# PCB magazine unloader

**Who and why**
- For contract electronics makers and the firms that build SMT lines for them.
- It stands at the end of a line, takes boards off the conveyor and stores them in slotted magazines, so that nobody has to stand there.
- Buyers order a few at a time and expect spare parts from any dealer.

**Boards and magazines**
- Boards: 80 to 250 mm wide, up to 330 mm long, 0.6 to 6 mm thick, 3 kg at most, with components up to 25 mm tall underneath. They are sensitive to static.
- Magazine: 355 x 320 x 563 mm, 50 slots at 10 mm, up to 50 kg when full.
- One empty magazine ready and one full one waiting.

**Performance**
- A board every 8 s; a magazine change within 30 s; two shifts a day.
- Push on a board: 50 N at most, so that a jammed board survives.
- One operator sets a new board width within two minutes.
- A full magazine must not drop if power or a drive fails.

**Fits into**
- Boards arrive from the left at 900 ± 20 mm above the floor; IPC-SMEMA-9851 for edges and signals.
- 220 V single-phase, 300 W at most; air at 4 to 6 bar.
- Indoor assembly hall.

**Limits**
- 2,000 mm along the line, 900 mm deep, 1,800 mm high, including everything that moves in operation (cabinet shut).
- 200 kg.

**Business**
- 200 machines a year.
- Middle of the market: cost matters, but downtime costs the buyer more.
- The maker is a sheet-metal and machine-building shop. It can't pay for moulds or press tools at this volume, and two fitters assemble a machine without a crane.

# The design

## What the brief asks of the machine

Fifty slots at 10 mm need 490 mm of stepping. With equal margins above and below the slots, the magazine's underside moves between about 384 and 874 mm while it fills. The heaviest case is a 50 kg magazine on a platform of about 24 kg (estimate): 74 x 9.81 = 726 N.

## Where the magazines wait

| Choice | Taken | Rejected, and why |
|---|---|---|
| Waiting places | stacked: empties above, full ones below | side by side: a 270 mm cabinet plus two 368 mm conveyors is 1,006 mm deep; 900 is allowed |
| Lift | ball screw with brake | self-locking screw at 35% efficiency: 726 N x 0.058 m/s / 0.35 = 120 W before belt losses, all that the motor has |
| Push | finger from below | pusher from above: it must climb over the next board's components, and bridges the rails |
| Pusher drive | rodless cylinder | rod cylinder: 400 mm of body plus 400 mm of rod; the side plates are 504 mm long |

The decks' chains lie at 283 and 968 mm. A magazine below ends at 846 mm, 24 mm under the upper deck's plates. Full magazines leave low, so a roller ramp hands them over to a trolley.

## A lift that can't drop its load

The platform overhangs one column in the cabinet, which leaves both ends free for boards and magazines. The magazine's middle lies 284 mm from the guide rods.

- **Rods:** two, 30 mm thick, with 911 mm free. At either end of the filling range, 50 kg tilts them by M(L² − 3ab)/(3LEI) = 0.0012 rad, or 0.34 mm at the magazine's middle. Rods of 20 mm would give 1.7 mm, much of the 4 mm that a 6 mm board leaves in a 10 mm pitch.
- **Bushings:** four blocks, 116 mm apart in height. With all 74 kg at the overhang, each takes 206 N m / 0.116 m / 2 = 890 N.
- **Drive:** 120 W at 1,400 rpm gives 0.82 N m, and 3.3 N m after the 15:60 belt. The screw, with 10 mm lead, needs 726 x 0.010 / (2π x 0.9) = 1.3 N m.
- **Brake:** a ball screw runs backwards under load, with up to 1.16 N m here. A 3 N m brake that closes without power sits on the screw itself, so it also holds if the belt breaks.

The screw hangs from two angular-contact bearings and floats below. The rods are clamped at the top last, so that they don't fight the frame over its height.

## Moving 50 kg across a gap

Each level has two roller chains on polyethylene guides. Between platform and deck, 126 mm separates the sprocket axes. That is less than half a magazine (177 mm), so none can tip in.

With friction of 0.25, one full magazine needs 50 x 9.81 x 0.25 x 0.0184 m = 2.3 N m; the drive gives 2.9. A spring-raised pin holds back the empties until the platform is there.

Two air clamps hold the magazine during the push. At 4 bar each presses with 126 N. With friction of 0.5 at the rubber pads alone, they resist 126 N against a push of 40 N.

## Handling a board by its edges

Belt, strip and idlers stay within 4.8 mm of the guide face; the standard allows 5. With friction of 0.3, a 3 kg board needs about 9 N, or 0.13 N m at a 15 mm pulley radius; each of the two motors gives 0.3.

The lowered finger lies 30 mm under the board. Raised by 40 mm, its nose spans 904 to 920 mm and so covers every board thickness at the 910 mm belt. Its stroke ends about 8 mm inside the magazine.

A 16 mm bore at 2 bar pushes with 201 mm² x 0.2 MPa = 40 N, 115 mm above the pusher's rail. That is 4.6 N m, which the profile rail takes so that the cylinder doesn't.

The rear rail and the pusher share two 16 mm shafts. Each has a Tr14 x 3 screw turned by a crank. Its lead angle of 4.4° is below the friction angle, so it needs no lock.

## Pieces without moulds or press tools

| Family | Material | Process and what it asks |
|---|---|---|
| Frame | S235 tube, 30 x 30 x 3 | sawn, welded; rivet nuts for later screws |
| Walls, door, brackets | DC01 | laser-cut, folded; reliefs at the bends |
| Electrical plate, partition | galvanised DX51D | laser-cut, folded |
| Lift plates, arms, carriers | 6061-T6 | laser-cut; locating edges, seats and slots milled |
| Conveyor beams, board rails | 6063-T6 | extruded; 630 m of beam a year pays for a die |
| Posts, mounting rails | 6063-T6 | slotted profile, sawn |
| Rods, shafts | hardened shaft steel | sawn from ground stock |
| Bearing housing; idler studs | C45; 11SMnPb30 | turned |
| Strips, finger, lead-in blocks | acetal, for the finger a static-dissipative grade | sawn or milled |
| Chain guides | HDPE | sawn, hung on steel sleeves so that screws don't squeeze them |

Aluminium for the moving plates lightens the lift's load and the machine. Motors, cylinders, guides, chains, belts and controls are bought in catalogue sizes.

## Lines that move, lines that unplug

Energy chains feed the platform (48 mm bend radius) and the finger (28 mm). Decks and infeed are wired on the bench and end in keyed connectors. The electrical plate and a partition separate the control gear from the lift.

## Assembly and service

1. Weld and coat the frame; fit feet, foot plate, rods and motor.
2. Lower the finished carriage and platform over the rods; add head plate, bearings, brake and belt.
3. Fit walls, decks, posts and ramp.
4. Hang the infeed by two keyholes, then tighten its six screws. Nobody has to hold its 28 kg (estimate) meanwhile. Connect its earth lead to the cabinet's left side.
5. Fit the infeed's front cover, then electrics, console and door.

## Check against the brief

| Target | Verdict |
|---|---|
| 2,000 x 900 x 1,800 mm | met: about 1,820 x 773 x 1,634, with the top clamp's cylinder at the top of the lift's travel and the door shut |
| 200 kg | nominal 160 kg, group-by-group estimate 175; to be weighed |
| Magazine of 50 kg, board of 3 kg | drives met: lift 1.3 of 3.3 N m, chains 2.3 of 2.9, belts 0.13 of 0.3; sag to be tested |
| Transfer at 900 ± 20 mm | met: 910 as drawn, and the feet let it down by 30 or up by 10 |
| IPC-SMEMA-9851 | belt parts take 4.8 of the 5 mm at the board's edge, nominally; this and the signals are to be tested |
| Two fitters, no crane | heaviest unit, the welded frame, about 31 kg (estimate); to be tested |
| Board sizes; 25 mm underneath | widths met: 80 to 250 mm. Lengths met: 343 mm lie between the parked finger's nose and the exit sensor, for boards of 330. Underneath, 30 mm is free above the finger. The magazine's end stop rises only 8 mm above the chains, as 12 mm would leave 24.5 at the lowest slot; so (563 - 490) / 2 - 8 = 28.5 mm is free there if the slots sit midway up the magazine, to be measured; until then boards with tall parts start one slot higher |
| 8 s a board | 6.1 s of motion (2.9 in, 1.3 push, 1.3 back, 0.6 finger and lift); to be tested |
| 30 s a magazine change | 880 mm of lift at 58 mm/s plus two transfers: 23 s; to be tested |
| One empty, one full magazine | met: one magazine of 355 mm on each deck of 621 mm |
| Push of 50 N at most | steady push met at 2 bar, with 40 N; the impact at 300 mm/s is to be tested. The regulator ends at 2 bar, as a knob that reaches 4 bar would allow 80 N; whether the valves of pusher and finger switch at that pressure is to be tested |
| Width within two minutes | 57 + 28 turns over the full range, about 85 s at one turn a second; to be tested |
| No drop | met: 3 N m against 1.16 |
| 300 W | about 250 W while two conveyors run (2 x 55 W, plus 120 W / 0.87 for a full 24 V supply); to be measured |
| Air at 4 to 6 bar | met: clamps checked at 4 bar |
| Static | belts are antistatic; the finger is milled from static-dissipative acetal, as the plain grade is an insulator. Paint and anodising part the infeed from the frame, so an earth lead joins its bracket to the cabinet's left side; the belts' pulleys are anodised too, and must be left bare where the belts run; the path to earth from finger and belts is then to be tested |
| Two shifts | bushing life to be tested |
| Middle-market cost | not costed; parts and fitters' hours have to be priced before release |

Trade-offs that I accept:
- The column is open toward the magazine bay. Only wipers and seal lips keep dust from screw and bushings.
- The lift belt is reached from below, behind a guard 93 mm above the floor. A new conveyor drive belt means taking out its cross shaft.
- Each conveyor drive is sized for one full magazine at a time.

## Hands beside a moving lift

No interlock guards the deck openings or the cabinet door: missed. Covers over both decks must keep hands out of the lift's way, with switched doors that stop it through the safety relay. Their shape round the magazines' way in and out and the lift's stopping distance have to be worked out; their weight has to fit into the 25 kg left under the limit. The main switch must be coupled to the cabinet door, so that it opens only with the mains off; the switch, its shaft and the handle's place in the door have to be chosen. The risk assessment must settle what else is within reach.

The model that follows has none of this yet, and all of it holds up the release.

design.py (build123d, millimetres) builds the pieces and their assembly, and ends with product, the parts list, where each made piece names the folder of its shop programs. Its other words: bodies: what moves as one, the first standing still; joins: how the copies of a body hold; joints: a tree, each at 0 in the pose drawn; stops: copies that meet at the end of a range; couples: gears, screws, belts and cables; cables: drawn only; order: each copy with the way it comes from, and how far; show: about six seconds of the product at work; yearly: how many are made in a year; spec: the ratings, loads, sizes and flows of such a product; drives: what moves each axis; tools: tool points with their payload. Part 1 of 5:

FILE: design.py
"""Inline PCB magazine unloader: infeed arm with pusher, screw lift with clamps, two magazine decks."""

import math
from collections import defaultdict
from contextlib import contextmanager
from functools import cache

from build123d import *


# ---------------------------------------------------------------------------------------------- sizes
# X follows the boards, Y runs from the door to the rear, Z is up.
X, Y, Z = Vector(1, 0, 0), Vector(0, 1, 0), Vector(0, 0, 1)

# Frame and cabinet
HALF_WIDTH, DEPTH, SKIN = 215, 765, 1.5
TUBE, TUBE_WALL, TUBE_R = 30, 3, 3
FRAME_X = HALF_WIDTH - SKIN
POST_X, INNER_X = FRAME_X - TUBE / 2, FRAME_X - TUBE
FRONT_Y, CABINET_BACK, FRAME_BACK = 40, 270, DEPTH - SKIN
FRONT_POST_Y, MID_POST_Y, REAR_POST_Y = FRONT_Y + TUBE / 2, CABINET_BACK - TUBE / 2, FRAME_BACK - TUBE / 2
MID_SILL_Y = 290
SILL_Z, BASE_Z, WALL_TOP, REAR_TOP, CABINET_TOP = 95, 125, 838, 1000, 1048
FOOT_XS, FOOT_BAR_W, FOOT_BAR_T, FOOT_D, FOOT_STEM = (-175, 150), 40, 12, 82, 118
PANEL_Z, WALL_PANEL_Y, WALL_PANEL_L, WALL_PANEL_H = 128, 278, 479, 684
WALL_SCREW_ZS, LUG_L, LUG_T, LUG_HOLE = (155, 624, 772), 60, 5, 48
LUG_YS = (CABINET_BACK, FRAME_BACK - TUBE - LUG_L)
REAR_PANEL_Z, REAR_SCREW_ZS = 100, (150, 480, 800, 975)
KNOCKOUTS = [(192, 299, 36), (192, 241, 36), (192, 186, 30), (118, 303, 26), (118, 243, 26)]  # y, z, d
SPARE_HOLES = [(150, 485), (117, 485), (198, 425), (198, 406), (92, 427), (92, 407), (114, 191)]
GUARD_Y, GUARD_L = 112, 193

# Door and console
DOOR_Z, DOOR_H, DOOR_DEPTH, BEVEL_W, BEVEL_D = 97, 948, 38, 30, 10
VENT_Z, VENT_PITCH, VENT_COUNT, VENT_W, VENT_FROM, VENT_TO = 86, 15.5, 5, 5, 128, 207
HINGE_ZS, HINGE_X, HINGE_Y, HINGE_H, HINGE_LEAF, HINGE_HOLE = (203, 580, 957), -220.5, 39, 52, 5, 15
LOCK_X, LOCK_Z, CAM_Y, CAM_T, CAM_REACH = 170, 803, 71, 3, 36
CONSOLE_FRONT_H, CONSOLE_SLOPE, CONSOLE_RUN = 95, 10, 173
CONSOLE_H = CONSOLE_FRONT_H + CONSOLE_RUN * math.tan(math.radians(CONSOLE_SLOPE))
CONSOLE_SCREW_Y, CONSOLE_SCREW_Z = 220, 1098
SCREEN_X, SCREEN_UP, SCREEN_W, SCREEN_H, SCREEN_RIM = 8, 94, 204, 145, 7  # 7 inch panel
STOP_AT, START_AT, BUTTON_D = (162, 80), (180, 34), 22  # across and up the slope; IEC 60947 22 mm holes
TOWER_X, TOWER_Y, TOWER_D, TOWER_SCREW = 158, 220, 52, 19
LENS_Z, LENS_H, LENS_PITCH = 256, 42, 53

# Magazine and lift
MAGAZINE_Y = 505  # middle of the 355 x 320 x 563 magazine
LOWER_LEVEL, UPPER_LEVEL = 283, 968  # tops of the decks' chains
LEVEL, OVERTRAVEL = 570, 9  # top of the platform's chains
ROD_X, ROD_Y, ROD_D, ROD_SEAT = 120, 221, 30, 6
ROD_CLAMP_H, ROD_CLAMP_T, ROD_CLAMP_HOLE, ROD_CLAMP_SCREW = 30, 12, 32, (-24, 21)  # SHF30 flanged shaft clamp
PLATE_T = 12
FOOT_PLATE_X, FOOT_PLATE_Y, FOOT_PLATE_L = 180, 44, 259
HEAD_PLATE_X, HEAD_PLATE_Y, HEAD_PLATE_L = 209, 150, 116
FOOT_TOP, HEAD_TOP = BASE_Z + PLATE_T, CABINET_TOP + PLATE_T
BLOCK_H, BLOCK_L, BLOCK_HOLES = 30, 72, (29, 29)  # SC30UU bushing block
CARRIAGE_X, CARRIAGE_T, CARRIAGE_LOW, CARRIAGE_HIGH = 181, 12, -127, 61
CARRIAGE_Y = ROD_Y + BLOCK_H
ARM_SCREW_ZS = (-112, -75, 5, 45)
NUT_D, NUT_PCD, HOUSING_W, HOUSING_H = 40, 51, 76, 40  # SFU2510 nut
BUFFER_X, BUFFER_H = 55, 10
MOTOR_X, MOTOR_Y, MOTOR_HOLE, MOTOR_PILOT, MOTOR_L = 127, 143, 36.8, 83, 165  # 90 mm motor frame
TENSIONER_AT, TENSIONER_D, TENSIONER_SLOT, TENSIONER_WAY = (51, 162), 24, 25, 58  # the slot lies across the belt, at this angle
BELT_Z, BELT_W, BIG_TEETH, SMALL_TEETH, BELT_PITCH = 108, 15, 60, 15, 5  # HTD 5M
BEARING_OD, BEARING_W, JOURNAL_D, HOUSING_D, SPIGOT_D, CAP_SCREW = 40, 12, 17, 72, 50, 20.5  # 7203 pair
FLOATING_Z, FLOATING_LIP = 2, 1  # the lower bearing floats above the lip of its seat
CAP_D, CAP_T, CAP_SPIGOT, CAP_GAP = 80, 14, 3, 0.2  # the cap bears on the outer rings, and carries the brake
HOUSING_TOP, LOCK_NUT_H = 2 * BEARING_W + CAP_SPIGOT - CAP_GAP, 13
BRAKE_Z = HEAD_TOP + 2 * BEARING_W + CAP_SPIGOT + CAP_T
BRAKE_D, BRAKE_H, BRAKE_PCD, BRAKE_BORE = 75, 32, 66, 12
ENCODER_Z, ENCODER_D, ENCODER_H, ENCODER_BORE, ENCODER_HOLE = BRAKE_Z + BRAKE_H, 38, 33, 8, 26
KEYS = {"Motor key": (4, 20, 12, -X), "Screw key": (5, 20, JOURNAL_D, X), "Brake key": (4, 12, BRAKE_BORE, X)}  # DIN 6885 A: width, length, shaft, side
PULLEY_KEY_Z, BRAKE_KEY_Z = BELT_Z + 4, BRAKE_Z + 8
FORK_MID, FORK_HOLES = 6.7, (-17, 9.5)  # slot above the fork sensor's foot, and its screws
FLAG_HALF, LIMIT_RUN = 10, 3  # the limit forks trip so far past the decks, before the buffers
FORK_LEVELS = (LOWER_LEVEL - LIMIT_RUN - FLAG_HALF, LOWER_LEVEL + 40, UPPER_LEVEL + LIMIT_RUN + FLAG_HALF)  # lower limit, home, upper limit
FLAG_X, FLAG_Z, VALVES_X, VALVES_Z = -139, -35, 100, -33

# Magazine conveyors
CHAIN_PITCH, SPROCKET_TEETH, CHAIN_H, CHAIN_Y = 9.525, 12, 8.2, 139  # ISO 606 06B-1
PITCH_R = CHAIN_PITCH / 2 / math.sin(math.pi / SPROCKET_TEETH)
SHAFT_X, SHAFT_Z, SHAFT_D = 34.5, -PITCH_R - CHAIN_H / 2, 12
DECK_LINKS, PLATFORM_LINKS = 58, 28  # pitches between the sprockets
DECK_L, PLATFORM_L = (links * CHAIN_PITCH + 2 * SHAFT_X for links in (DECK_LINKS, PLATFORM_LINKS))
BEAM_W, BEAM_H, BEAM_Z, BEAM_OUT = 20, 120, -98, 184
BEAM_IN, BEAM_TOP = BEAM_OUT - BEAM_W, BEAM_Z + BEAM_H
BEAM_SLOTS, BEAM_CORES, BEAM_LINES = (32, 92), (10, 62), (52, 62, 72)
END_T, TRAY_T, TRAY_Z, TRAY_Y = 10, 1.2, -6.2, 129
DECK_X, NOTCH_X, NOTCH_Z, BLOCK_SCREW_X = HALF_WIDTH + END_T, 545, -15, 601
GUIDE_X, DECK_GUIDE_L, PLATFORM_GUIDE_L, GUIDE_W, GUIDE_H, SLEEVE_D = 70, 445, 160, 33, 24, 10
SIDE_STRIP_T, SIDE_STRIP_H, SIDE_STRIP_Z, SIDE_STRIP_SCREW, PLATFORM_STRIP_L = 3, 16, 10, 32, 120  # 322 between the strips
TAPER_L, TAPER_D = 20, 2.5  # lead-in at the strips' ends
TAKE_UP, TAKE_UP_SLACK, TAKE_UP_T, TAKE_UP_SCREWS, TAKE_UP_Z = 10, 2, 6, (-46, -26), -3  # the idlers move out by over one pitch
GEAR_TEETH, PINION_TEETH, DRIVE_BELT_L, GEAR_Y, GEAR_Z = 16, 18, 175, 68, -50  # HTD 5M pulleys on gearhead and cross shaft
DRIVE_CENTRES = (DRIVE_BELT_L - BELT_PITCH * (GEAR_TEETH + PINION_TEETH) / 2) / 2
GEAR_X = SHAFT_X + math.sqrt(DRIVE_CENTRES**2 - (GEAR_Z - SHAFT_Z) ** 2)
MOUNT_Y, MOUNT_T, GEARHEAD_OFFSET, GEARHEAD_HOLE = 60, 3, 15, 33.2  # 80 mm gearmotor
GEARMOTOR_L, GEARMOTOR_PLUG_L, GEARMOTOR_PLUG_DROP = 128, 12, 24
MOUNT_SCREWS, MOUNT_SLOT = [(MOUNT_Y - 28, GEAR_Z - 28), (MOUNT_Y - 28, GEAR_Z)], (-3, 1.5)  # the bracket slides down to tension the belt
FLAT_YS, FLAT_DEPTH, FLAT_L = (-129, 88, 129), 0.5, 12
GEAR_GUARD_Y, GEAR_GUARD_L, EARTH_AT = 96, 104, (150, -78)
STUD_L, STUD_SEAT, DECK_SENSOR_X, END_SENSOR_Y, SENSOR_Z = 15, 8, 145, -60, -27
STOPPER_X, STOPPER_Y, STOPPER_D, STOPPER_UP, STOPPER_STROKE = 13, -15, 12, 10, 15
DECK_POST_X, DECK_POST_Z, DECK_POST_L, SOLE_T = 735, 104, 883, 12
RAMP_Y, RAMP_T, ROLLER_XS, ROLLER_D = 165, 3, (68, 140), 25
TIE_X, TIE_T, TIE_H, FULL_SENSOR_X = 104, 8, 20, 350

# Clamps
CLAMP_POST_TOP, CLAMP_BEAM_L, CLAMP_BEAM_Z = 652, 257, 632  # above the platform's chains
TOP_CLAMP_Z, CLAMP_PLATE_T = 600, 12
BOTTOM_CLAMP_Z, CLAMP_NOTCH_X, CLAMP_NOTCH_Z, SHELF_T, SHELF_SCREW = 21, 44, 4.5, 3, 56  # the pad meets the magazine's base plate
TOP_STROKE, BOTTOM_STROKE, CLAMP_HALF, CLAMP_W, PAD_T = 20, 10, 41.5, 36, 5
CLAMP_RODS, CLAMP_HOLES = 27, [(x, back) for x in (-14, 14) for back in (17, 41)]  # MGP20: rods 54 apart, M5 through holes 28 x 24
STOP_Z, STOP_H, STOP_REACH, STOP_T, STOP_FACE = 592, 74, 98, 4, 161.5
STOP_FLARE_L, STOP_FLARE_D = 22, 6
BRACKET_T = 3  # of the sensors' brackets and the magazine's end stop

# Infeed arm
MOUNT_RAIL_Y, MOUNT_RAIL_L, MOUNT_RAIL_ZS = 243, 517, (376, 692)
ARM_X, ARM_ROOT, ARM_TIP, ARM_Z = -498, -245, -752, 700  # middle, root, tip and top of the bracket
ARM_FRONT, ARM_BACK, ARM_T, ARM_BOTTOM, ARM_LIP = 358, 711, 2, 345, 32
CURVE_START, CURVE_END, CURVE_R, CURVE_STRIP_W = -720, -312, 550, 30
KNOB_X, KNOB_Z = -377, 668
BOARD_Y, BOARD_W, BOARD_MIN, BOARD_MAX = 380, 120, 80, 250  # front guide face, and the width as set
RAIL_L, RAIL_W, RAIL_H, RAIL_Z, RAIL_SLOT_Z, BELT_TOP = 616, 18, 50, 868, 893, 910
SIDE_L, SIDE_T, SIDE_INSET, REAR_PLATE_Y, REAR_PLATE_H = 504, 10, 4, 693, 128
FRONT_PLATE_Y = BOARD_Y - SIDE_INSET - SIDE_T
IDLER_D, IDLER_X, DRIVE_D, DRIVE_Z, EDGE_BELT_T, EDGE_BELT_W = 20, 295, 30, 835, 1, 3.5
LEAD_IN_L, LEAD_IN_D = 7, 3.5  # IPC-SMEMA-9851: a lead-in of 3 mm or more, at 30 degrees at most
IDLER_POCKET_D, IDLER_SUNK, EDGE_BELT_Y, STRIP_W = 16.5, 3.2, 0.4, 4  # IPC-SMEMA-9851: all stays within 5 mm of the board's edge
STEPPER_SHAFT, STEPPER_PLUG_H, PULLEY_SCREW_Y = 24, 7, 7.4  # NEMA 17
IDLER_Z = BELT_TOP - EDGE_BELT_T - IDLER_D / 2
SNUB_X, SNUB_Z = (DRIVE_D + IDLER_D) / 2 + EDGE_BELT_T, IDLER_Z - IDLER_D - EDGE_BELT_T
IDLERS = [(-IDLER_X, IDLER_Z), (IDLER_X, IDLER_Z), (-SNUB_X, SNUB_Z), (SNUB_X, SNUB_Z)]
GUIDE_SHAFT_X, GUIDE_SHAFT_Z, GUIDE_SHAFT_D, CARRIER_Z = 228, 745, 16, 722
WIDTH_SCREW_X, CENTRE_SCREW_X, LEAD_Z, LEAD_FRONT = -393, -333, 768, 309
LEAD_D, LEAD, LEAD_NUT_D, COLLAR_D = 14, 3, 20, 25  # Tr14 x 3, whose root of 10.5 leaves full journals
BUSH_D, BUSH_BORE, BUSH_FLANGE = 14, 10, 1.5
PUSHER_Y, PUSHER_Z, PUSHER_STROKE, FINGER_STROKE = BOARD_Y + BOARD_W / 2, 810, 400, 40
FINGER_Z, FINGER_T, FINGER_REACH, CYLINDER_HALF = 872, 8, 128, 13
MGN_H, MGN_L, MGN_HOLES, MGN_RAIL_W, MGN_RAIL_H = 10, 40, (8, 7.5), 9, 6.5  # MGN9H profile rail and block
PUSHER_RAIL_L, PUSHER_RAIL_Z, PUSHER_BLOCK_X = 495, 797, 21
SADDLE_T, SADDLE_Z, FINGER_RAIL_L, FINGER_X, FINGER_RAIL_X, FINGER_POST_W, FINGER_POST_T = 3, 783, 80, 34, 69, 25, 6
TROUGH_Z, TROUGH_T, TROUGH_W, TROUGH_END = 762, 2, 34, 16
ARM_SCREW_XS, ARM_SCREW_YS, KEYHOLE_DROP = (-730, -620, -295, -265), (408, 560, 661), 12  # the screws keep clear of the curved strips
GAP_SENSOR_Y, GAP_SENSOR_T = 12, 4.5
COVER_Y, COVER_Z, COVER_H, COVER_D, COVER_T, COVER_SCREW_XS, COVER_SCREW_Y = 307, 703, 209, 51, 1.2, (-200, 0, 200), 328
BOARD_SENSOR_X, BOARD_SENSOR_Z = 280, 952
UPRIGHT_Y, UPRIGHT_TOP, UPRIGHT_T, OVERHANG_AT = 323, 1226, 2, (-184, 1187)
SENSOR_POST_W, SENSOR_POST_D, SENSOR_POST_L, SENSOR_POST_WALL = 25, 15, 332, 2  # the tube inside the upright

# Electrical plate
PANEL_Y, PANEL_LOW, PANEL_H, PANEL_T = 160, 400, 600, 2
PANEL_PLAY, PANEL_TOP, PARTITION_LAP = 1.6, CABINET_TOP - 4, 14  # washers fill the play to the front posts
PANEL_X, WEB_X = INNER_X - PANEL_PLAY, 176
DIN_ZS, DIN_L = (915, 775, 475), 330  # EN 60715 rails, 35 x 7.5
PCB_X, PCB_Z, PCB_W, PCB_H, PCB_T, PCB_HOLE, STANDOFF = -85, 620, 110, 70, 1.6, 5, 8

PCB_PLUGS = {"J1": (-30, -26), "J2": (-30, 26), "J3": (30, 26), "J4": (30, -26)}  # 24 V, PLC, SMEMA, brake
MAINS_AT, SMEMA_AT, BULKHEAD_AT, SERVICE_AT, FRAME_EARTH_AT, SOCKET_DEPTH = (118, 380), (118, 240), (96, 475), (150, 560), (110, 345), 18  # y, z in the right side
SMEMA_FLANGE, SMEMA_HOLE, SMEMA_BODY, SMEMA_NOSE = 36.5, 14.3, 26.7, 23.8  # IPC-SMEMA-9851: CPC shell 17, 14 ways, thread 15/16-20

# Cable ways
BUSHING_D, BUSHINGS, CONSOLE_WAY_Z = 16, {2: "Sheet bushing", 3: "Tube bushing", 10: "Plate bushing"}, 1100  # by the thickest wall that they take
ENERGY_CHAINS = {"Lift": (19, 24, 15, 16, 40, 48), "Pusher": (15, 17, 10, 10, 16, 28)}  # outside and inside height and width, end link, bend radius
CHAIN_REACH, CHAIN_TONGUE, CHAIN_BRACKET_T, CHAIN_FOOT = {"Lift": 14.5, "Pusher": 11}, 12, 2, 16
LOOP_X, LOOP_Z, LOOP_WAY_Z, LOOP_LOW, WINDOW_Z = -41, 612, 690, 205, 38  # moving end, fixed end, its way through the plate, lowest bend, way through the carriage
SOCKET_D, SOCKET_BACK, SOCKET_COLLAR, SOCKET_NOSE, SOCKET_NOSE_END = 16, 22, 3, 14, 13
PLUG_D, PLUG_LS, PLUG_OUTLET = 18, {"Angled": 24, "Straight": 43}, 22
DECK_WAY_Y, DECK_WAY_Z, DECK_SOCKET_ZS, DECK_HOSE_AT = -110, -53, {"Motor": -74, "Signal": -42}, (-62, -82)
ARM_WAY_Y, ARM_WAY_ZS, ARM_SOCKET_ZS, ARM_HOSE_AT = 440, (520, 560), (490, 530, 575), (400, 552)
ARM_WINDOW = (385, 470, 465, 595)  # in the bracket's back, round plugs and hose
ARM_VALVES_AT, ARM_BOX_AT, DUCT_EXIT = (-400, 500), (-400, 610), -110
ARM_EARTH_X, ARM_EARTH_Y, ARM_EARTH_Z = -275, 215, 560  # the arm's earth lead: stud on its cheek, stud on the cabinet's side, height of both
TOP_WAYS = [(-570, 395), (-450, 660), (-470, 555), (-640, 520)]  # front stepper and sensors, rear stepper, pusher, finger

# Slotted profiles: cell, depth of the slots
SMALL_PROFILE, LARGE_PROFILE = (30, 8), (40, 12)
SLOT_W, SLOT_LIP, SLOT_ROOM, CORE_D = 8.2, 2.5, 16, 5.2  # 8 mm T-slot, cores tapped M6

# Metric screws: pitch, clearance hole, key size; head diameter and height by kind
PITCH = {3: 0.5, 4: 0.7, 5: 0.8, 6: 1, 8: 1.25, 10: 1.5, 12: 1.75}
CLEARANCE = {3: 3.4, 4: 4.5, 5: 5.5, 6: 6.6, 8: 9, 10: 11}
CAP, BUTTON, SUNK, GRUB = "Cap screw", "Button screw", "Countersunk screw", "Set screw"
THREAD_LOCK = ", thread lock"  # medium strength, on screws that turn or shake; none in ABS or PC
STANDARD = {CAP: "ISO4762", BUTTON: "ISO7380", SUNK: "ISO10642", GRUB: "ISO4026"}
HEAD = {
    CAP: {3: (5.5, 3, 2.5), 4: (7, 4, 3), 5: (8.5, 5, 4), 6: (10, 6, 5), 8: (13, 8, 6), 10: (16, 10, 8)},
    BUTTON: {3: (5.7, 1.65, 2), 4: (7.6, 2.2, 2.5), 5: (9.5, 2.75, 3), 6: (10.5, 3.3, 4)},
    SUNK: {3: (6.72, 1.86, 2), 4: (8.96, 2.48, 2.5), 5: (11.2, 3.1, 3), 6: (13.44, 3.72, 4)},
}
RIVET_NUTS, RIVET_SHANK = {4: (6, 9), 5: (7, 10), 6: (9, 12)}, 4  # hole and length as set; the plain shank above the thread
CLINCH_NUTS = {4: (5.4, 7.9, 2), 5: (6.4, 8.7, 2), 6: (8.7, 11, 4)}  # hole, body and height

CUT = Mode.SUBTRACT
SLOPE = Pos(0, 0, CABINET_TOP + CONSOLE_FRONT_H) * Rot(CONSOLE_SLOPE, 0, 0)
SIDES = (-1, 1)

# ---------------------------------------------------------------------------------------------- features


def at(point, z=Z, x=None):
    """The place with its origin at point and its own Z along z."""
    z = Vector(z)
    return Location(Plane(Vector(point), x_dir=x or (Y if abs(z.X) > 0.9 else X), z_dir=z))


def block(x0, x1, y0, y1, z0, z1, mode=Mode.ADD):
    with Locations(((x0 + x1) / 2, (y0 + y1) / 2, (z0 + z1) / 2)):
        Box(abs(x1 - x0), abs(y1 - y0), abs(z1 - z0), mode=mode)


def boss(start, along, d, length, mode=Mode.ADD):
    with Locations(at(start, along)):
        Cylinder(d / 2, length, align=(Align.CENTER, Align.CENTER, Align.MIN), mode=mode)


def outline(corners):
    """A sketch from its corners (u, v) or (u, v, radius)."""
    with BuildSketch(mode=Mode.PRIVATE) as sketch:
        Polygon(*[corner[:2] for corner in corners], align=None)
        for u, v, radius in (corner for corner in corners if len(corner) > 2):
            fillet(sketch.vertices().sort_by_distance((u, v, 0))[0], radius)
    return sketch.sketch


def rounded(u0, u1, v0, v1, radius):
    return [(u0, v0, radius), (u1, v0, radius), (u1, v1, radius), (u0, v1, radius)]


def prism(corners, along, start, end, mode=Mode.ADD):
    """Extrudes an outline from start to end along "X" (drawn in y, z), "Y" (in x, z) or "Z" (in x, y)."""
    plane, way = {"X": (Plane.YZ.offset(start), X), "Y": (Plane.XZ.offset(-start), Y), "Z": (Plane.XY.offset(start), Z)}[along]
    sketch = outline(corners) if isinstance(corners, list) else corners
    extrude(plane * sketch, amount=end - start, dir=way, mode=mode)


def turned(corners, mode=Mode.ADD):
    """Revolves an outline of (radius, z) about Z."""
    revolve(Plane.XZ * outline(corners), Axis.Z, mode=mode)


def folded(line, t, radius=None):
    """The section of a sheet that lies to the left of line, bent at each of its corners."""
    radius, points = radius or t, [Vector(p) for p in line]
    ways = [(b - a).normalized() for a, b in zip(points, points[1:])]
    near, far = [], []
    for k, point in enumerate(points):
        before, after = ways[max(k - 1, 0)], ways[min(k, len(ways) - 1)]
        other = point + Z.cross(before + after) * (t / (1 + before.dot(after)))
        turn = before.cross(after).Z
        radii = ((), ()) if abs(turn) < 1e-9 else ((radius + t,), (radius,)) if turn > 0 else ((radius,), (radius + t,))
        near.append((point.X, point.Y, *radii[0]))
        far.append((other.X, other.Y, *radii[1]))
    return near + far[::-1]


def hexagon(across_flats):
    r = across_flats / math.sqrt(3)
    return [(r * math.cos(k * math.pi / 3), r * math.sin(k * math.pi / 3)) for k in range(6)]


def t_slot(depth, floor=11, room_depth=5.5):
    """A T-slot as (across, inward) corners, from one lip round to the other."""
    half = [(SLOT_W / 2, 0), (SLOT_W / 2, SLOT_LIP), (SLOT_ROOM / 2, SLOT_LIP), (SLOT_ROOM / 2, room_depth), (floor / 2, depth)]
    return [(-a, d) for a, d in half] + half[::-1]


def circle_corners(u, v, d, count=16):
    return [(u + d / 2 * math.cos(k * 2 * math.pi / count), v + d / 2 * math.sin(k * 2 * math.pi / count)) for k in range(count)]


def slotted_section(cell, depth):
    """Rim and voids of a two-cell profile with six T-slots, long side along the first axis."""
    half, rim = cell / 2, []
    faces = [((-cell, -half), (1, 0), (half, 3 * half)), ((cell, -half), (0, 1), (half,)), ((cell, half), (-1, 0), (half, 3 * half)), ((-cell, half), (0, -1), (half,))]
    for (u, v), (du, dv), slots in faces:
        rim.append((u, v, 2))
        rim += [(u + du * (s + a) - dv * d, v + dv * (s + a) + du * d) for s in slots for a, d in t_slot(depth)]
    wide, high = half - 6, half - 2.5
    middle = [(wide, -4), (wide, 4), (4.5, high - 3.5), (4.5, high), (-4.5, high), (-4.5, high - 3.5), (-wide, 4), (-wide, -4), (-4.5, 3.5 - high), (-4.5, -high), (4.5, -high), (4.5, 3.5 - high)]
    return rim, [middle] + [circle_corners(side * half, 0, CORE_D) for side in SIDES]


def beam_section(side=1):
    """Rim and voids of the conveyor beam, from its outer face inward and from its underside up."""
    marks = [(z, [(z - a, d) for a, d in t_slot(9, 10, 7)]) for z in BEAM_SLOTS]
    marks += [(z, [(z + 1, 0), (z, 0.6), (z - 1, 0)]) for z in BEAM_LINES]
    rim = [(0, 0, 1), (BEAM_W, 0, 1), (BEAM_W, BEAM_H, 1), (0, BEAM_H, 1)] + [(d, z) for _, mark in sorted(marks, reverse=True) for z, d in mark]
    voids = [rounded(*room, 1) for room in [(3, 17, 16, 21), (12, 17, 24, 40), (3, 17, 43, 56), (3, 8, 68, 80), (12, 17, 87, 100), (3, 14, 103, 117)]]
    voids += [circle_corners(BEAM_W / 2, z, CORE_D) for z in BEAM_CORES]
    rim, *voids = [[(side * corner[0], *corner[1:]) for corner in ring][::side] for ring in [rim, *voids]]
    return rim, voids


def rail_section():
    """The board rail, from its guide face outward, with a 5 mm T-slot in its outer face."""
    z = RAIL_SLOT_Z - RAIL_Z
    slot = [(0, 2.5), (1.5, 2.5), (1.5, 4.5), (5, 4.5), (5, -4.5), (1.5, -4.5), (1.5, -2.5), (0, -2.5)]
    return [(-RAIL_W, 0, 1), (0, 0, 1), (0, RAIL_H - 2), (-2, RAIL_H), (-RAIL_W, RAIL_H, 1)] + [(d - RAIL_W, z + a) for d, a in slot], []


def profile(section, along, start, end):
    rim, voids = section
    prism(rim, along, start, end)
    for void in voids:
        prism(void, along, start, end, CUT)


def curve_centre():
    """The middle of the arc under the infeed bracket, as (x, z) from the bracket's root and top."""
    a, b = Vector(CURVE_START - ARM_ROOT, -ARM_LIP), Vector(CURVE_END - ARM_ROOT, ARM_BOTTOM - ARM_Z)
    return (a + b) / 2 - Z.cross(b - a).normalized() * math.sqrt(CURVE_R**2 - ((b - a).length / 2) ** 2)


def belt_loop(wheels, offset):
    """The area inside a belt that runs anticlockwise round wheels (u, v, radius), offset outward. A wheel on the belt's back has a negative radius."""
    wheels, runs = [(Vector(u, v), r + offset) for u, v, r in wheels], []
    for (a, ra), (b, rb) in zip(wheels, wheels[1:] + wheels[:1]):
        way, lean = (b - a).normalized(), (ra - rb) / (b - a).length
        out = way * lean + way.cross(Z) * math.sqrt(1 - lean**2)
        runs.append((a + out * ra, b + out * rb))
    with BuildSketch(mode=Mode.PRIVATE) as sketch:
        with BuildLine():
            for (a, b), (c, _) in zip(runs, runs[1:] + runs[:1]):
                Line(a, b)
                TangentArc(b, c, tangent=b - a)
        make_face()
    return sketch.sketch


def pulley_r(teeth):
    return teeth * BELT_PITCH / 2 / math.pi - 0.57


def keyway(key, z, mode=CUT):
    """The seat of that key in a shaft along Z, with its middle at z; or the key itself."""
    width, length, shaft, side = KEYS[key]
    with BuildSketch(Plane(side * (shaft / 2 - 0.6 * width) + Z * z, x_dir=Z, z_dir=side), mode=Mode.PRIVATE) as sketch:
        SlotOverall(length, width)
    extrude(sketch.sketch, amount=width, dir=side, mode=mode)


def hub_keyway(key, z0, z1):
    width, _, shaft, side = KEYS[key]
    block(0, side.X * (shaft / 2 + 0.45 * width), -width / 2, width / 2, z0, z1, CUT)


def mount_slots(y):
    """The slots for the motor bracket's screws, in a conveyor's first plate whose middle lies at y."""
    (down, up), r = MOUNT_SLOT, CLEARANCE[6] / 2
    with BuildSketch(Plane.YZ, mode=Mode.PRIVATE) as sketch:
        with Locations([(y + dy, z + (down + up) / 2) for dy, z in MOUNT_SCREWS]):
            SlotCenterToCenter(up - down, 2 * r, rotation=90)
    extrude(sketch.sketch, amount=END_T, dir=X, mode=CUT)


def fastener_holes(piece):
    """Cuts the holes that the layout gives this piece. Threads are drawn at their major diameter."""
    tools = []
    for h in HOLES[piece]:
        r, depth, over = h["d"] / 2, h["depth"], 0.01
        corners = [(0, -over), (r, -over), (r, depth + over), (0, depth + over)]
        if h["kind"] == "tap" and not h["through"]:
            core, deep = r - PITCH[h["d"]] / 2, depth + 2 * PITCH[h["d"]]
            corners = [(0, -over), (r, -over), (r, depth), (core, depth), (core, deep), (0, deep + 0.6 * core)]
        if h["sink"]:
            corners[1:2] = [(h["sink"] / 2 + over, -over), (r, h["sink"] / 2 - r)]
        tools.append(at(h["at"], h["along"]) * Solid.revolve(Face(Wire.make_polygon([(u, 0, v) for u, v in corners])), 360, Axis.Z))
    if tools:
        add(tools, mode=CUT)


# ---------------------------------------------------------------------------------------------- layout tools
# The layout places every copy once, in the order of assembly. Each screw marks its holes in the pieces that it holds.

PLACES, HOLES, BODIES = defaultdict(list), defaultdict(list), defaultdict(list, frame=[])
JOINS, JOINTS, COUPLES, STOPS, DRIVES, CABLES, ORDER, SCREWS = [], [], [], [], [], [], [], {}
FRAME_NUTS = []  # steps that follow the welded frame at once
_frames, _bodies, _steps = [Location()], ["frame"], [ORDER]


def moved(place, point):
    return (place * Location(Vector(point))).position


def pointed(place, way):
    return moved(place, way) - place.position


def listed(vector, digits=4):
    return [round(v, digits) + 0.0 for v in vector]


def spot(point):
    return listed(moved(_frames[-1], point))


def heading(way):
    return listed(pointed(_frames[-1], way))


@contextmanager
def within(place=None, body=None):
    """What is put inside is measured from place, and moves with body."""
    _frames.append(_frames[-1] * (place or Location()))
    _bodies.append(body or _bodies[-1])
    yield
    _frames.pop()
    _bodies.pop()


def step(copies, way, travel=100):
    """One step of the assembly; way is where the copies come from, a list of moves from their place outward, or a word for what is wound in place."""
    if isinstance(way, list):
        how = {"path": [heading(move) for move in way]}
    else:
        how = {"in_place": way} if isinstance(way, str) else {"from": heading(way), "travel": travel}
    _steps[-1].append({"put": list(copies), **how})


@contextmanager
def group(name, way, travel=100):
    """What is put inside is built aside first, and then goes in as one."""
    _steps.append([])
    yield
    steps = _steps.pop()
    _steps[-1].append({"group": name, "steps": steps})
    step(["@" + name], way, travel)


def copy(piece, place, body=None):
    PLACES[piece].append(_frames[-1] * (place if isinstance(place, Location) else Location(Vector(place))))
    name = f"{piece}-{len(PLACES[piece])}"
    BODIES[body or _bodies[-1]].append(name)
    return name


def put(piece, place, way=Z, travel=100, body=None):
    name = copy(piece, place, body)
    step([name], way, travel)
    return name


def unit(pieces, place, way=Z, travel=100):
    """The parts of one bought unit, as {piece: body}, which share a place and go in together."""
    names = [copy(piece, place, body) for piece, body in pieces.items()]
    step(names, way, travel)
    return names


def join(how, name, *others):
    JOINS.extend([name, other, how] for other in others)


def hole(name, point, along, d, depth, kind="clear", through=True, sink=0):
    """Marks a hole in the piece of that copy: clear, access (through a slot's lips), ream or tap."""
    piece, _, number = name.rpartition("-")
    own = PLACES[piece][int(number) - 1].inverse() * _frames[-1]
    new = {"at": listed(moved(own, point)), "along": listed(pointed(own, along), 12), "d": d, "depth": round(depth, 4), "kind": kind, "through": through, "sink": sink}
    middle = lambda h: Vector(h["at"]) + Vector(h["along"]) * h["depth"] / 2
    deeper = lambda h: h["at"] == new["at"] and h["depth"] > depth
    if not any(h["d"] == d and ((middle(h) - middle(new)).length < 0.02 or deeper(h)) for h in HOLES[piece]):
        HOLES[piece].append(new)


def screws(kind, d, length, heads, along, through, into=None, wall=None, sunk=0, then=(), locked=False):
    """Screws with their heads at these points. They pass the (copy, thickness) pairs of through, and hold in into: blind, or right through a wall.
    sunk: the heads lie so deep in a T-slot. A pair without a copy is a gap, or a part that has its own bore. then: further moves of their way out."""
    piece, along, names = f"{kind} M{d}x{length}" + THREAD_LOCK * locked, Vector(along), []
    SCREWS[piece] = (kind, d, length)
    for k, head in enumerate(map(Vector, heads)):
        names.append(copy(piece, at(head, -along)))
        grip = 0
        if sunk:
            hole(through[0][0], head - along * sunk, along, HEAD[kind][d][0] + 0.5, SLOT_LIP + 0.5, "access")
        for name, thickness in through:
            if name:
                hole(name, head + along * grip, along, CLEARANCE[d], thickness, sink=HEAD[SUNK][d][0] if kind == SUNK and not grip else 0)
            grip += thickness
        if into:
            hole(into if isinstance(into, str) else into[k], head + along * grip, along, d, wall or length - grip + 1.5 * PITCH[d], "tap", bool(wall))
    back = length + sunk + 15
    step(names, [-along * back, *then] if then else -along, back)
    return names


def frame_screws(kind, d, length, heads, along, through, tube, sunk=0):
    """Screws into rivet nuts in that tube of the frame. The welded cabinet sides have holes that let the nuts through."""
    bore, grip, nuts = RIVET_NUTS[d][0], sum(thickness for _, thickness in through), []
    skins = [name for name, _ in through if name and "cabinet side" in name]
    for seat in (Vector(head) + along * grip for head in heads):
        hole(tube, seat, along, bore, TUBE_WALL, sink=bore + 1)
        for skin in skins:
            hole(skin, seat, -along, bore + 2, SKIN)
        nuts.append(copy(f"Rivet nut M{d}", at(seat, -along)))
        join("crimp", nuts[-1], tube)  # the bulge that the setting tool draws up is left off
    FRAME_NUTS.append({"put": nuts, "from": heading(-along), "travel": 30})
    return screws(kind, d, length, heads, along, [(None if name in skins else name, thickness) for name, thickness in through], sunk=sunk)


def clinch_nuts(d, name, points, out, wall):
    """Self-clinching nuts at these points of the sheet's face that looks along out."""
    for point in points:
        hole(name, point, -out, CLINCH_NUTS[d][0], wall, "ream")
        join("press", put(f"Clinch nut M{d}", at(point, out), out, 15), name)


def set_screw(d, length, tip, along, hub, wall):
    """A set screw with its tip at this point, in a hole that is tapped through so much of the hub."""
    tip, along, piece = Vector(tip), Vector(along), f"{GRUB} M{d}x{length}" + THREAD_LOCK
    SCREWS[piece] = (GRUB, d, length)
    hole(hub, tip - along * wall, along, d, wall + 0.5, "tap")
    return put(piece, at(tip - along * length, -along), -along, wall + 10)


def t_nuts(points, inward, slot, travel):
    """T-nuts behind the slot's mouth at these points; they slide in from the end that slot points to."""
    return [put("T-nut M6", at(Vector(p) + Vector(inward) * SLOT_LIP, inward, slot), slot, travel) for p in sorted(points, key=lambda p: Vector(p).dot(slot))]


def bushing(name, point, inward, wall, then=()):
    """A nylon bushing for cables, snapped into a wall of that copy."""
    hole(name, point, inward, BUSHING_D, wall)
    join("snap", put(BUSHINGS[math.ceil(wall)], at(point, -inward), [-inward * 20, *then]), name)


def earth_stud(name, point, out, wall, way=-X, travel=20):
    """A clinched stud with its lug and nut, from the sheet's far face; gives the place where the wire enters the lug."""
    point = Vector(point)
    hole(name, point, out, 4, wall, "ream")
    join("press", put("Earth stud", at(point, out), -out, 20), name)
    put("Earth lug", at(point + out * wall, out, -way), out, travel)
    put("Nut M4", at(point + out * (wall + 0.8), out), out, travel)
    return Vector(spot(point + out * (wall + 2.2) + way * 18))


def earth_screw(name, point, out, way):
    """A lug under a screw of its own, on a bare spot of a thick piece; gives the place where the wire enters the lug."""
    point = Vector(point)
    put("Earth lug", at(point, out, -way), out, 20)
    screws(BUTTON, 4, 10, [point + out * 0.8], -out, [(None, 0.8)], name)
    return Vector(spot(point + out * 2.2 + way * 18))


def socket(kind, name, point, out, wall):
    """A keyed panel socket in a wall of that copy, with its nose along out."""
    hole(name, point, -out, SOCKET_D + 0.3, wall)
    put(f"{kind} socket", at(point, out), out, 30)
    put("Socket nut", at(Vector(point) - out * wall, -out), -out, 25)


def chain_end(chain, end, name, wall):
    """An end link of an energy chain, on a piece whose face is this frame's YZ plane; the links leave along -Z."""
    link = put(f"{chain} chain {end} end", (0, 0, 0), X, 25)
    screws(BUTTON, 3, 6, [(2, 0, side * CHAIN_TONGUE / 2) for side in SIDES], -X, [(link, 2)], name, wall, locked=True)


def chain_bracket(chain, end, place, into=None, wall=None):
    """That end link on its angle, whose foot lies on the XZ plane of place."""
    with within(place):
        with group(f"{chain.lower()} chain {end} end", Y, 30):
            bracket = put(f"{chain} chain bracket", (0, 0, 0))
            with within(Pos(0, CHAIN_REACH[chain], 0)):
                chain_end(chain, end, bracket, CHAIN_BRACKET_T)
        screws(BUTTON, 4, 6 if wall or not into else 10, chain_feet(CHAIN_BRACKET_T), -Y, [(bracket, CHAIN_BRACKET_T)], into, wall, locked=True)


def chain_feet(y):
    return [Vector(-CHAIN_FOOT, y, side * CHAIN_TONGUE / 2) for side in SIDES]


def joint(name, kind, on, point, axis, travel=None, **more):
    JOINTS.append({"name": name, "type": kind, "on": on, "moves": name, "at": spot(point), "axis": heading(axis), **({"range": travel} if travel else {}), **more})


def stops(name, ends, *pairs):
    STOPS.extend({"joint": name, "at": end, "between": list(pair)} for end, pair in zip(ends, pairs))


def corners_of(a, b):
    return [(i * a, j * b) for i in SIDES for j in SIDES]


# ---------------------------------------------------------------------------------------------- layout

PART = {}  # copies that later stages fasten to or wire up
FOOT_YS = (FRONT_Y + TUBE + FOOT_BAR_W / 2, FRAME_BACK - TUBE - FOOT_BAR_W / 2)
LOOP_FIXED_X = LOOP_X - ENERGY_CHAINS["Lift"][0] - 2 * ENERGY_CHAINS["Lift"][-1]
LOOP_WAY_XS = [LOOP_FIXED_X + ENERGY_CHAINS["Lift"][0] / 2 + side * 11 for side in SIDES]
SENSOR_POST_AT = Vector(UPRIGHT_T + SENSOR_POST_W / 2 - HALF_WIDTH, UPRIGHT_Y + UPRIGHT_T + SENSOR_POST_D / 2, WALL_TOP)


def lay_frame():
    """The welded frame (MIG) with its stitch-welded cabinet sides, on four feet."""
    sill_z = SILL_Z + TUBE / 2
    with group("welded frame", Z):
        left = put("Side sill", at((-POST_X, FRONT_Y, sill_z), Y))
        cross = [put(piece, at((-INNER_X, y, sill_z), X)) for piece, y in (("Cross sill", FRONT_POST_Y), ("Cross sill", MID_SILL_Y), ("Rear sill", REAR_POST_Y))]
        right = put("Side sill", at((POST_X, FRONT_Y, sill_z), Y))
        bars = [put("Foot bar", (0, y, SILL_Z), -Z) for y in FOOT_YS]
        for sill in (left, right):
            join("weld", sill, *cross, *bars)
        for side, word, sill in ((-1, "Left", left), (1, "Right", right)):
            posts = [put(f"{word} {where} post", (side * POST_X, y, BASE_Z)) for where, y in (("front", FRONT_POST_Y), ("mid", MID_POST_Y), ("rear", REAR_POST_Y))]
            top = put("Top rail", at((side * POST_X, FRONT_Y, CABINET_TOP - TUBE / 2), Y))
            join("weld", sill, *posts)
            join("weld", top, *posts[:2])
        join("weld", put("Top cross rail", at((-INNER_X, FRONT_POST_Y, CABINET_TOP - TUBE / 2), X)), "Top rail-1", "Top rail-2")
        join("weld", put("Wall rail", at((-POST_X, CABINET_BACK, WALL_TOP - TUBE / 2), Y), -X), "Left mid post-1", "Left rear post-1")
        join("weld", put("Sensor post", SENSOR_POST_AT), "Wall rail-1")
        for y, post in zip(LUG_YS, ("Left mid post-1", "Left rear post-1")):  # welded from the bay's side, so that the wall panel lies flat
            join("weld", post, *[put("Wall lug", (-FRAME_X, y, z), -X) for z in WALL_SCREW_ZS])
        join("weld", put("Left cabinet side", (-HALF_WIDTH, FRONT_Y, PANEL_Z), -X), "Left front post-1", "Left mid post-1")
        join("weld", put("Right cabinet side", (FRAME_X, FRONT_Y, PANEL_Z), X), "Right front post-1", "Right mid post-1")
    PART["frame earth"] = earth_stud("Right cabinet side-1", (HALF_WIDTH, *FRAME_EARTH_AT), -X, SKIN, -Z, 50)
    PART["left side earth"] = earth_stud("Left cabinet side-1", (-FRAME_X, ARM_EARTH_Y, ARM_EARTH_Z), -X, SKIN, Y)
    for bar, y in zip(bars, FOOT_YS):
        for x in FOOT_XS:
            hole(bar, (x, y, SILL_Z), Z, 12, FOOT_BAR_T, "tap")
            lay_foot(x, y, SILL_Z)
    for post, x, heights in (("Left mid post-1", -POST_X, ARM_WAY_ZS), ("Right mid post-1", POST_X, (LOWER_LEVEL + DECK_WAY_Z, UPPER_LEVEL + DECK_WAY_Z))):
        for z in heights:
            for side in SIDES:
                bushing(post, (x, MID_POST_Y + side * TUBE / 2, z), -side * Y, TUBE_WALL, [X * -math.copysign(60, x)])


def lay_foot(x, y, underside):
    with group(f"foot {len(PLACES['Levelling foot']) + 1}", -Z, 60):
        unit({"Levelling foot": None, "Foot pad": None}, (x, y, 0))
        put("Foot lock nut", (x, y, underside - 6), Z, 60)


def lay_conveyor(name, kind, length, guide_l, first_plate):
    """Two roller chains between two beams, with their gearmotor; x runs from the driven end, z from the top of the chains."""
    carrier, shaft_at, idle_x = _bodies[-1], (SHAFT_X, 0, SHAFT_Z), length - SHAFT_X
    chains, motor = f"{name} chains", f"{name} motor"
    lay_sensor(at((0, END_SENSOR_Y, SENSOR_Z), X, Z), first_plate, END_T)  # on the platform: magazine home; on a deck: magazine at the shaft's edge
    if kind == "Deck":
        beams = [put(piece, (0, side * BEAM_OUT, BEAM_Z), X) for side, piece in zip(SIDES, ("Front deck beam", "Rear deck beam"))]
        strip_xs, strip_screws = (0,), [SIDE_STRIP_SCREW + k * (NOTCH_X - 2 * SIDE_STRIP_SCREW) / 4 for k in range(5)]
    else:
        beams = [put(piece, at((length * (side > 0), side * BEAM_OUT, BEAM_Z), Z, -side * X), X) for side, piece in zip(SIDES, ("Platform beam", "Rear platform beam"))]
        strip_xs, strip_screws = (0, length - PLATFORM_STRIP_L), (SIDE_STRIP_SCREW, PLATFORM_STRIP_L - SIDE_STRIP_SCREW)
    beam_screws(beams, first_plate, -END_T, X)
    middle, spread = GUIDE_X + guide_l / 2, [k * (guide_l / 2 - 25) for k in (-1, 0, 1)]
    for side, beam in zip(SIDES, beams):
        guide = put(f"{kind} chain guide", at((middle, side * BEAM_IN, 0), Z, -side * X), Z, 80)
        seats = [Vector(middle + dx, side * (BEAM_IN - GUIDE_W), SHAFT_Z) for dx in spread]
        for seat in seats:  # the screws clamp steel sleeves, on which the guide hangs
            hole(guide, seat, side * Y, SLEEVE_D + 0.1, GUIDE_W)
        step([copy("Guide sleeve", at(seat, side * Y)) for seat in seats], -side * Y, 45)
        step([copy("Washer M6", at(seat, -side * Y)) for seat in seats], -side * Y, 20)
        screws(CAP, 6, 45, [seat - side * Y * 1.6 for seat in seats], side * Y, [(None, 1.6 + GUIDE_W)], beam, 12, locked=True)

    joint(chains, "hinge", carrier, shaft_at, Y)
    with group(f"{name} cross shaft", Z):
        with within(body=chains):
            shaft = put("Cross shaft", shaft_at)
            mesh = Vector(GEAR_X - SHAFT_X, 0, GEAR_Z - SHAFT_Z).normalized()
            pinion = put("Cross shaft pulley", at((SHAFT_X, GEAR_Y + BELT_W, SHAFT_Z), -Y), Y, 120)
            flat_z = SHAFT_Z + SHAFT_D / 2 - FLAT_DEPTH
            set_screw(4, 5, (SHAFT_X, FLAT_YS[1], flat_z), -Z, pinion, 5.5)
            sprockets = []
            for side in SIDES:
                sprockets.append(put("Drive sprocket", at((SHAFT_X, side * CHAIN_Y, SHAFT_Z), -side * Y, Z), side * Y, 60))
                set_screw(4, 5, (SHAFT_X, side * FLAT_YS[2], flat_z), -Z, sprockets[-1], 6.5)
        housings = []
        for side in SIDES:
            housing, insert = unit({"Flange bearing": None, "Flange bearing insert": chains}, at((SHAFT_X, side * BEAM_IN, SHAFT_Z), -side * Y), side * Y, 40)
            housings.append(housing)
            with within(body=chains):
                set_screw(4, 4, (SHAFT_X - SHAFT_D / 2, side * (BEAM_IN - 13.8), SHAFT_Z), X, insert, 3)
    for side, beam, housing in zip(SIDES, beams, housings):
        screws(CAP, 6, 16, [(SHAFT_X + dx, side * (BEAM_IN - 6), SHAFT_Z) for dx in (-24, 24)], side * Y, [(housing, 6)], beam, 12, locked=True)

    joint(motor, "hinge", carrier, (GEAR_X, 0, GEAR_Z), Y)
    with group(f"{name} drive", mesh, 160):
        mount, seats = put("Motor bracket", (0, MOUNT_Y, GEAR_Z)), [Vector(MOUNT_T, y, z) for y, z in MOUNT_SCREWS]
        clinch_nuts(6, mount, seats, X, MOUNT_T)
        case, output = unit({"Conveyor gearmotor": None, "Gearmotor shaft": motor}, at((GEAR_X, MOUNT_Y, GEAR_Z), Y), -Y, 60)
        hole(mount, (GEAR_X, MOUNT_Y, GEAR_Z), Y, 20, MOUNT_T)
        screws(BUTTON, 5, 10, [(GEAR_X + GEARHEAD_OFFSET + dx, MOUNT_Y + MOUNT_T, GEAR_Z + dz) for dx, dz in corners_of(GEARHEAD_HOLE, GEARHEAD_HOLE)], -Y, [(mount, MOUNT_T)], case, locked=True)
        with within(body=motor):
            gear = put("Gearhead pulley", at((GEAR_X, GEAR_Y + BELT_W, GEAR_Z), -Y), Y, 50)
            set_screw(4, 5, (GEAR_X, FLAT_YS[1], GEAR_Z - 4.5), Z, gear, 5.5)
        lay_sensor(at((DECK_SENSOR_X, MOUNT_Y + MOUNT_T, SENSOR_Z), Y, Z), mount, MOUNT_T)
        PART[f"{name} earth"] = earth_stud(mount, (EARTH_AT[0], MOUNT_Y + MOUNT_T, EARTH_AT[1]), -Y, MOUNT_T, X)
    belt = put("Drive belt", (SHAFT_X, GEAR_Y, SHAFT_Z), "wound")  # endless, hung on the cross shaft before that goes in
    screws(BUTTON, 6, 20, [(-END_T, y, z) for _, y, z in seats], X, [(None, END_T)], locked=True)
    with group(f"{name} gear guard", -Z):
        guard, seats = put("Gear guard", (0, GEAR_GUARD_Y, GEAR_Z)), [Vector(SKIN, GEAR_GUARD_Y + 13, GEAR_Z + dz) for dz in (-20, 5)]
        clinch_nuts(4, guard, seats, X, SKIN)
    screws(BUTTON, 4, 16, [(-END_T, y, z) for _, y, z in seats], X, [(first_plate, END_T)])
    COUPLES.append({"follows": motor, "drive": chains, "between": [gear, pinion], "belt": belt})
    DRIVES.append({"joint": chains, "by": [case, output], "rated": 2.9, "peak": 3.4, "speed": 347})

    for side, word, beam, sprocket in zip(SIDES, ("front", "rear"), beams, sprockets):
        idler, face = f"{name} {word} idler", BEAM_IN - TAKE_UP_T
        seat = face - STUD_L
        joint(idler, "hinge", carrier, (idle_x, 0, SHAFT_Z), Y)
        take_up = put("Take-up plate", (idle_x, side * (BEAM_IN - TAKE_UP_T / 2), SHAFT_Z), -side * Y, 30)
        screws(CAP, 6, 16, [(idle_x + dx, side * face, SHAFT_Z + TAKE_UP_Z) for dx in TAKE_UP_SCREWS], side * Y, [(None, TAKE_UP_T)], beam, 12, locked=True)
        put("Idler stud", at((idle_x, side * face, SHAFT_Z), -side * Y), -side * Y, 40)
        _, wheel = unit({"Idler sprocket bearing": None, "Idler sprocket": idler}, at((idle_x, side * CHAIN_Y, SHAFT_Z), -side * Y, Z), -side * Y, 40)
        put("Washer M6", at((idle_x, side * (seat - STUD_SEAT), SHAFT_Z), -side * Y), -side * Y, 20)
        screws(CAP, 6, 30, [(idle_x, side * (seat - STUD_SEAT - 1.6), SHAFT_Z)], side * Y, [(None, STUD_L + STUD_SEAT + 1.6)], take_up, TAKE_UP_T, locked=True)
        chain = put(f"{kind} chain", (SHAFT_X, side * CHAIN_Y, SHAFT_Z), "wound")  # laid on open and closed by its joining link
        COUPLES.append({"follows": idler, "drive": chains, "between": [wheel, sprocket], "belt": chain})
        for x in strip_xs:
            strip = put(f"{kind} side strip", at((x, side * BEAM_IN, SIDE_STRIP_Z), -side * Z, X), -side * Y, 20)
            screws(SUNK, 3, 8, [(x + dx, side * (BEAM_IN - SIDE_STRIP_T), SIDE_STRIP_Z) for dx in strip_screws], side * Y, [(strip, SIDE_STRIP_T)], beam, 6, locked=True)
    return beams


def beam_screws(beams, plate, x, along):
    for side, beam in zip(SIDES, beams):
        screws(BUTTON, 6, 25, [(x, side * (BEAM_OUT - BEAM_W / 2), BEAM_Z + z) for z in BEAM_CORES], along, [(plate, END_T)], beam)


def lay_tray(kind, length, plates):
    tray = put(f"{kind} tray", (0, 0, TRAY_Z))
    for x, y in [(DECK_SENSOR_X + 7, MOUNT_Y + MOUNT_T + 5.5), (5.5, END_SENSOR_Y - 7)] + [(STOPPER_X, STOPPER_Y)] * (kind == "Deck"):
        hole(tray, (x, y, TRAY_Z), Z, 16, TRAY_T)
    for x, plate in zip((-END_T / 2, length + END_T / 2), plates):
        screws(BUTTON, 4, 10, [(x, side * 100, TRAY_Z + TRAY_T) for side in SIDES], -Z, [(tray, TRAY_T)], plate, locked=True)


def lay_sensor(place, bracket, wall):
    """A photoelectric sensor that looks along its own X."""
    with within(place):
        sensor = put("Photo sensor", (0, 0, 0), Z, 20)
        screws(CAP, 3, 14, [(side * 12.7, 0, 11) for side in SIDES], -Z, [(sensor, 11)], bracket, wall)

def lay_fork(place, bracket, wall, way, then=()):
    """A fork sensor that opens along its own X."""
    with within(place):
        fork = put("Fork sensor", (0, 0, 0), [way * 25, *then])
        screws(CAP, 3, 6, [(FORK_HOLES[0], side * FORK_HOLES[1], 3) for side in SIDES], -Z, [(fork, 3)], bracket, wall, then=then)


def lay_clamp(name, stroke, place, way):
    """A guided cylinder with a rubber pad; it pushes along its own Z."""
    with within(place):
        joint(name, "slide", "lift", (0, 0, 0), Z, [0, stroke])
    with group(name, way, 60):
        piece = name.capitalize()
        case, rod = unit({f"{piece} cylinder": None, f"{piece} rod": name}, place)
        with within(place):
            join("glue", put("Clamp pad", (0, 0, 16), Z, 20, name), rod)
    stops(name, (0, stroke), (rod, case), (rod, case))
    DRIVES.append({"joint": name, "by": [case, rod], "rated": 150, "peak": 185, "speed": 100})
    return case


def lay_platform():
    """The lift's conveyor with its post and clamps; measured from the magazine's middle and the top of the chains."""
    root, front = CARRIAGE_Y + CARRIAGE_T - MAGAZINE_Y, -BEAM_OUT
    slot_zs = [BEAM_Z + z for z in BEAM_SLOTS]
    with within(Pos(-PLATFORM_L / 2, 0, 0)):
        left = put("Left platform arm", (-END_T, root, 0))
        beams = lay_conveyor("platform", "Platform", PLATFORM_L, PLATFORM_GUIDE_L, left)
    post_points = [(side * 20, front, z) for side in SIDES for z in slot_zs]
    t_nuts(post_points, Y, X, 220)
    t_nuts([(side * SHELF_SCREW, BEAM_OUT, slot_zs[1]) for side in SIDES], -Y, X, 250)
    with within(Pos(-PLATFORM_L / 2, 0, 0)):
        right = put("Right platform arm", (PLATFORM_L, root, 0), X)
        beam_screws(beams, right, PLATFORM_L + END_T, -X)
        lay_tray("Platform", PLATFORM_L, (left, right))
        stop = put("Magazine end stop", (-END_T - BRACKET_T, 0, 0), -X, 30)
        screws(SUNK, 4, 12, [(-END_T - BRACKET_T, y, -18) for y in (-45, 0, 45)], X, [(stop, BRACKET_T)], left, END_T, locked=True)

    cell, depth = LARGE_PROFILE
    post = put("Clamp post", (0, front - cell / 2, BEAM_Z), -Y)
    screws(CAP, 6, 35, [(x, y - cell + depth, z) for x, y, z in post_points], Y, [(post, cell - depth)], sunk=depth)
    for side in SIDES:
        points = [(side * cell, front - cell / 2, STOP_Z + dz) for dz in (-22, 22)]
        t_nuts(points, -side * X, Z, 110)
        stop = put("Magazine top stop", at((side * cell, front - cell / 2, STOP_Z), side * Z, side * X), side * X, 40)
        screws(CAP, 6, 12, [(x + side * STOP_T, y, z) for x, y, z in points], -side * X, [(stop, STOP_T)], locked=True)
    beam = put("Clamp beam", at((0, front, CLAMP_BEAM_Z), Y), Y)
    screws(CAP, 6, 45, [(side * cell / 2, front - cell + depth, CLAMP_BEAM_Z) for side in SIDES], Y, [(post, cell - depth)], beam, sunk=depth)
    join("press", put("Large end cap", (0, front - cell / 2, CLAMP_POST_TOP), Z, 30), post)
    end = front + CLAMP_BEAM_L
    plate = put("Clamp plate", (0, end, CLAMP_BEAM_Z), Y, 30)
    screws(SUNK, 6, 25, [(side * cell / 2, end + CLAMP_PLATE_T, CLAMP_BEAM_Z) for side in SIDES], -Y, [(plate, CLAMP_PLATE_T)], beam)
    top = lay_clamp("top clamp", TOP_STROKE, at((0, end + CLAMP_PLATE_T + CLAMP_W / 2, TOP_CLAMP_Z), -Z), Y)
    screws(CAP, 5, 45, [(x, end + CLAMP_PLATE_T + CLAMP_W, TOP_CLAMP_Z + back) for x, back in CLAMP_HOLES], -Y, [(top, CLAMP_W)], plate, CLAMP_PLATE_T, locked=True)

    shelf_z, face = BOTTOM_CLAMP_Z - CLAMP_W / 2, BEAM_OUT + 2
    with group("clamp shelf", Y, 30):
        shelf, seats = put("Clamp shelf", (0, BEAM_OUT, shelf_z)), [Vector(x, face + back, shelf_z - SHELF_T) for x, back in CLAMP_HOLES]
        clinch_nuts(5, shelf, seats, -Z, SHELF_T)
    screws(CAP, 6, 10, [(side * SHELF_SCREW, BEAM_OUT + SHELF_T, slot_zs[1]) for side in SIDES], -Y, [(shelf, SHELF_T)], locked=True)
    bottom = lay_clamp("bottom clamp", BOTTOM_STROKE, at((0, face, BOTTOM_CLAMP_Z), -Y), Z)
    screws(CAP, 5, 45, [(x, y, shelf_z + CLAMP_W) for x, y, _ in seats], -Z, [(bottom, CLAMP_W)], locked=True)
    box = put("Junction box", at((PLATFORM_L / 2, root + 30, -40), -X, Z), -X, 40)
    screws(CAP, 4, 12, [(PLATFORM_L / 2 - 3, root + 30, -40 + side * 36) for side in SIDES], X, [(box, 3)], right, END_T)
    return left, right
